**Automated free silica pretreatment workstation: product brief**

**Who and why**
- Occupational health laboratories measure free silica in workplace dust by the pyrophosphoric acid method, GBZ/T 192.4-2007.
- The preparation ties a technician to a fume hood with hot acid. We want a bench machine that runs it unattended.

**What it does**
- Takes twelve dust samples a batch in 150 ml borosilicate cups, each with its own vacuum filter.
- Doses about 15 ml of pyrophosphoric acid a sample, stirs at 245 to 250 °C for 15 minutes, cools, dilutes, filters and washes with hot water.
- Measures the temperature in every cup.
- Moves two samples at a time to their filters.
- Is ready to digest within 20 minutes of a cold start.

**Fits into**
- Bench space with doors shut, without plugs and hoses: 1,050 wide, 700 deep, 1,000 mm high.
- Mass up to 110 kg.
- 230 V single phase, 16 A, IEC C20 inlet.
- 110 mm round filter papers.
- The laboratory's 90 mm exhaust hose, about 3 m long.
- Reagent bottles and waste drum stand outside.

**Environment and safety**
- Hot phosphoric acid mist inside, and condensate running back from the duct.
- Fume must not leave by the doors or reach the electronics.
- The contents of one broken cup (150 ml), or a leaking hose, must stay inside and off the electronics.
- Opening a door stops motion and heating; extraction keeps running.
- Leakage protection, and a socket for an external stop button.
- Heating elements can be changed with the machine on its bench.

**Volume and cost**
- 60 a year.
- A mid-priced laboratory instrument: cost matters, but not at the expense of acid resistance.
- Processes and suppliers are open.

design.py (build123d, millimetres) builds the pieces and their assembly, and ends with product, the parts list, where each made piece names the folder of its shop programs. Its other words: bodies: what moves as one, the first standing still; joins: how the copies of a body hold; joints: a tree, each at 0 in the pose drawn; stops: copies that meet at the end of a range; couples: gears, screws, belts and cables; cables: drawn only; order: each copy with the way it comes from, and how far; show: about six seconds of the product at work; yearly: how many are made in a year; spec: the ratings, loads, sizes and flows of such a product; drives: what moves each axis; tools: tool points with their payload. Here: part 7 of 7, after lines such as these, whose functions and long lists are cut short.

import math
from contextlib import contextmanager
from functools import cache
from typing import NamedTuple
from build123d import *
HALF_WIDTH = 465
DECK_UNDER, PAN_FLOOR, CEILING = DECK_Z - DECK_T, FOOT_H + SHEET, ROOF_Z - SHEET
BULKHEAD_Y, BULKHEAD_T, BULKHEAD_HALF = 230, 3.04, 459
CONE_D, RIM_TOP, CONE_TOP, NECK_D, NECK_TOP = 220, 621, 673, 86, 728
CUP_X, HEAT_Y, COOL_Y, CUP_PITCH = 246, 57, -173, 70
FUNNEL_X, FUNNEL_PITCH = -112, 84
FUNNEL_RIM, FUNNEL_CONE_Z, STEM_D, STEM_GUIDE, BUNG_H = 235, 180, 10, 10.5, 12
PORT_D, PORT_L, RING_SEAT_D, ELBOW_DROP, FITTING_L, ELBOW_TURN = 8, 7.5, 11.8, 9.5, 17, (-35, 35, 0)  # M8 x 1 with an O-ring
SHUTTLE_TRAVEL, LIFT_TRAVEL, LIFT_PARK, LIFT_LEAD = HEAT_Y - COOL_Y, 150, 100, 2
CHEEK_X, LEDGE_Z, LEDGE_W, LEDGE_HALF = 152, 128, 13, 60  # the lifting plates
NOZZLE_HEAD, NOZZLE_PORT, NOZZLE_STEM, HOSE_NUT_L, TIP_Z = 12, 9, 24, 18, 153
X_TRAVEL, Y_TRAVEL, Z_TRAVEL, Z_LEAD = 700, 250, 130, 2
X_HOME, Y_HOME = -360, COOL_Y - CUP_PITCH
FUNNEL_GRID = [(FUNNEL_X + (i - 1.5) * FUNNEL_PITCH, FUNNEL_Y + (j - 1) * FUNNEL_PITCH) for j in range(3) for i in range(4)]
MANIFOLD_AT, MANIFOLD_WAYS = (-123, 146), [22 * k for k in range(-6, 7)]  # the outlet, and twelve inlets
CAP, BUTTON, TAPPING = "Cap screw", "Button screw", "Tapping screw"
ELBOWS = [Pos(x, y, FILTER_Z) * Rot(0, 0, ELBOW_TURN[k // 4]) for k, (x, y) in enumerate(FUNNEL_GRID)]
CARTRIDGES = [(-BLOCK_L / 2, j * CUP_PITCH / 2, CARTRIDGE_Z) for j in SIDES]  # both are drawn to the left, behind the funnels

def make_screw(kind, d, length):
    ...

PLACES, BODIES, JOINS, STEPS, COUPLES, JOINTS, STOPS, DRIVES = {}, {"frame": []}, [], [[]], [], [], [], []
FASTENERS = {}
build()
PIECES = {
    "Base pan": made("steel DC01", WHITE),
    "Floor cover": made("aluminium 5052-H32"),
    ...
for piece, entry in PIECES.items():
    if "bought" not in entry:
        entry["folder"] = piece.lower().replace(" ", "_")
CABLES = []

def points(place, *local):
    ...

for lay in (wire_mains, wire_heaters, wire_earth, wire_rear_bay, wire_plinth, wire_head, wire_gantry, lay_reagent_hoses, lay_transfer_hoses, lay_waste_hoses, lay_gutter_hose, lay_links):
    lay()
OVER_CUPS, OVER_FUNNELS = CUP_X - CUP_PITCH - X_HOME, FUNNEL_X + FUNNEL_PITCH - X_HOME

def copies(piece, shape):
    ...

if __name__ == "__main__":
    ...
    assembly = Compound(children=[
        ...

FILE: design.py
        *copies("Button screw M3x8", make_screw(BUTTON, 3, 8)),  # Button screw M3x8
        *copies("Button screw M3x10", make_screw(BUTTON, 3, 10)),  # Button screw M3x10
        *copies("Button screw M4x5", make_screw(BUTTON, 4, 5)),  # Button screw M4x5
        *copies("Button screw M4x6", make_screw(BUTTON, 4, 6)),  # Button screw M4x6
        *copies("Button screw M4x8", make_screw(BUTTON, 4, 8)),  # Button screw M4x8
        *copies("Button screw M4x10", make_screw(BUTTON, 4, 10)),  # Button screw M4x10
        *copies("Button screw M4x12", make_screw(BUTTON, 4, 12)),  # Button screw M4x12
        *copies("Button screw M4x16", make_screw(BUTTON, 4, 16)),  # Button screw M4x16
        *copies("Button screw M4x25", make_screw(BUTTON, 4, 25)),  # Button screw M4x25
        *copies("Cap screw M3x6", make_screw(CAP, 3, 6)),  # Cap screw M3x6
        *copies("Cap screw M3x8", make_screw(CAP, 3, 8)),  # Cap screw M3x8
        *copies("Cap screw M3x10", make_screw(CAP, 3, 10)),  # Cap screw M3x10
        *copies("Cap screw M3x12", make_screw(CAP, 3, 12)),  # Cap screw M3x12
        *copies("Cap screw M3x30", make_screw(CAP, 3, 30)),  # Cap screw M3x30
        *copies("Cap screw M3x40", make_screw(CAP, 3, 40)),  # Cap screw M3x40
        *copies("Cap screw M4x12", make_screw(CAP, 4, 12)),  # Cap screw M4x12
        *copies("Cap screw M4x14", make_screw(CAP, 4, 14)),  # Cap screw M4x14
        *copies("Cap screw M4x20", make_screw(CAP, 4, 20)),  # Cap screw M4x20
        *copies("Cap screw M4x30", make_screw(CAP, 4, 30)),  # Cap screw M4x30
        *copies("Cap screw M4x40", make_screw(CAP, 4, 40)),  # Cap screw M4x40
        *copies("Cap screw M4x55", make_screw(CAP, 4, 55)),  # Cap screw M4x55
        *copies("Cap screw M4x60", make_screw(CAP, 4, 60)),  # Cap screw M4x60
        *copies("Cap screw M4x80", make_screw(CAP, 4, 80)),  # Cap screw M4x80
        *copies("Cap screw M5x25", make_screw(CAP, 5, 25)),  # Cap screw M5x25
        *copies("Cap screw M5x40", make_screw(CAP, 5, 40)),  # Cap screw M5x40
        *copies("Cap screw M5x65", make_screw(CAP, 5, 65)),  # Cap screw M5x65
        *copies("Tapping screw 2.9x16", make_screw(TAPPING, 2.9, 16)),  # Tapping screw 2.9x16
        *copies("Tapping screw 3.5x9.5", make_screw(TAPPING, 3.5, 9.5)),  # Tapping screw 3.5x9.5
        *copies("Tapping screw 4.2x13", make_screw(TAPPING, 4.2, 13)),  # Tapping screw 4.2x13
    ])

product = {
    "name": "Automatic free silica pretreatment workstation",
    "yearly": 60,
    "pieces": {**PIECES, **FASTENERS},
    "bodies": BODIES,
    "joins": JOINS,
    "joints": sorted(JOINTS, key=lambda joint: ["frame", "shuttle", "transfer x", "lift", "transfer y"].index(joint["on"])),
    "stops": STOPS,
    "couples": COUPLES,
    "drives": DRIVES,
    "tools": [{"on": "Right lifting plate-1", "at": [CUP_X, HEAT_Y, LEDGE_Z + LIFT_PARK], "payload_kg": 4},
              {"on": "Probe bar-1", "at": [X_HOME, Y_HOME, TIP_Z + Z_TRAVEL], "payload_kg": 0.5}],
    "cables": CABLES,
    "order": STEPS[0],
    "show": [{"move": {"left door": 105, "right door": 105}, "seconds": 1},
             {"move": {"shuttle": SHUTTLE_TRAVEL}, "seconds": 1},
             {"move": {"lift": -LIFT_PARK, "acid pump": 360}, "seconds": 0.8},
             {"move": {"front stirring": 720, "middle stirring": 720, "rear stirring": 720}, "seconds": 1, "steady": True},
             {"move": {"lift": 0}, "seconds": 0.6},
             {"move": {"shuttle": 0}, "seconds": 0.8},
             {"move": {"transfer x": OVER_CUPS, "transfer y": CUP_PITCH}, "seconds": 1},
             {"move": {"transfer z": -Z_TRAVEL}, "seconds": 0.5},
             {"move": {"left transfer pump": 720, "right transfer pump": 720}, "seconds": 0.4, "steady": True},
             {"move": {"transfer z": 0}, "seconds": 0.5},
             {"move": {"transfer x": OVER_FUNNELS, "transfer y": 2 * FUNNEL_PITCH}, "seconds": 0.8},
             {"move": {"outlet sweep": 720, "left transfer pump": 0, "right transfer pump": 0}, "seconds": 1, "steady": True}],
    "spec": {"grams": 85000, "size": [2 * HALF_WIDTH, None, 901], "volts": 230, "watts": 2950,
             "flows": [{"of": "air", "bar": 0.001, "in": [0, 36, CEILING + 0.5], "out": [0, 0, NECK_TOP - 2], "bore": 8},
                       {"of": "water", "bar": 0.6, "in": [*FUNNEL_GRID[0], FUNNEL_CONE_Z - 2], "out": list(points(ELBOWS[0], (0, FITTING_L - 2, -ELBOW_DROP))[0]), "bore": 2.5},
                       {"of": "water", "bar": 0.6, **{end: [MANIFOLD_AT[0] + MANIFOLD_WAYS[k], BULKHEAD_Y - 34, MANIFOLD_AT[1]] for end, k in (("in", -1), ("out", 0))}, "bore": 2.5}],
             "hot": {"Heating block-1": 280, "Heater cut-out-1": 280, "Water heater-1": 85, **{f"Cartridge heater-{k + 1}": 400 for k in range(len(CARTRIDGES))}}},
}
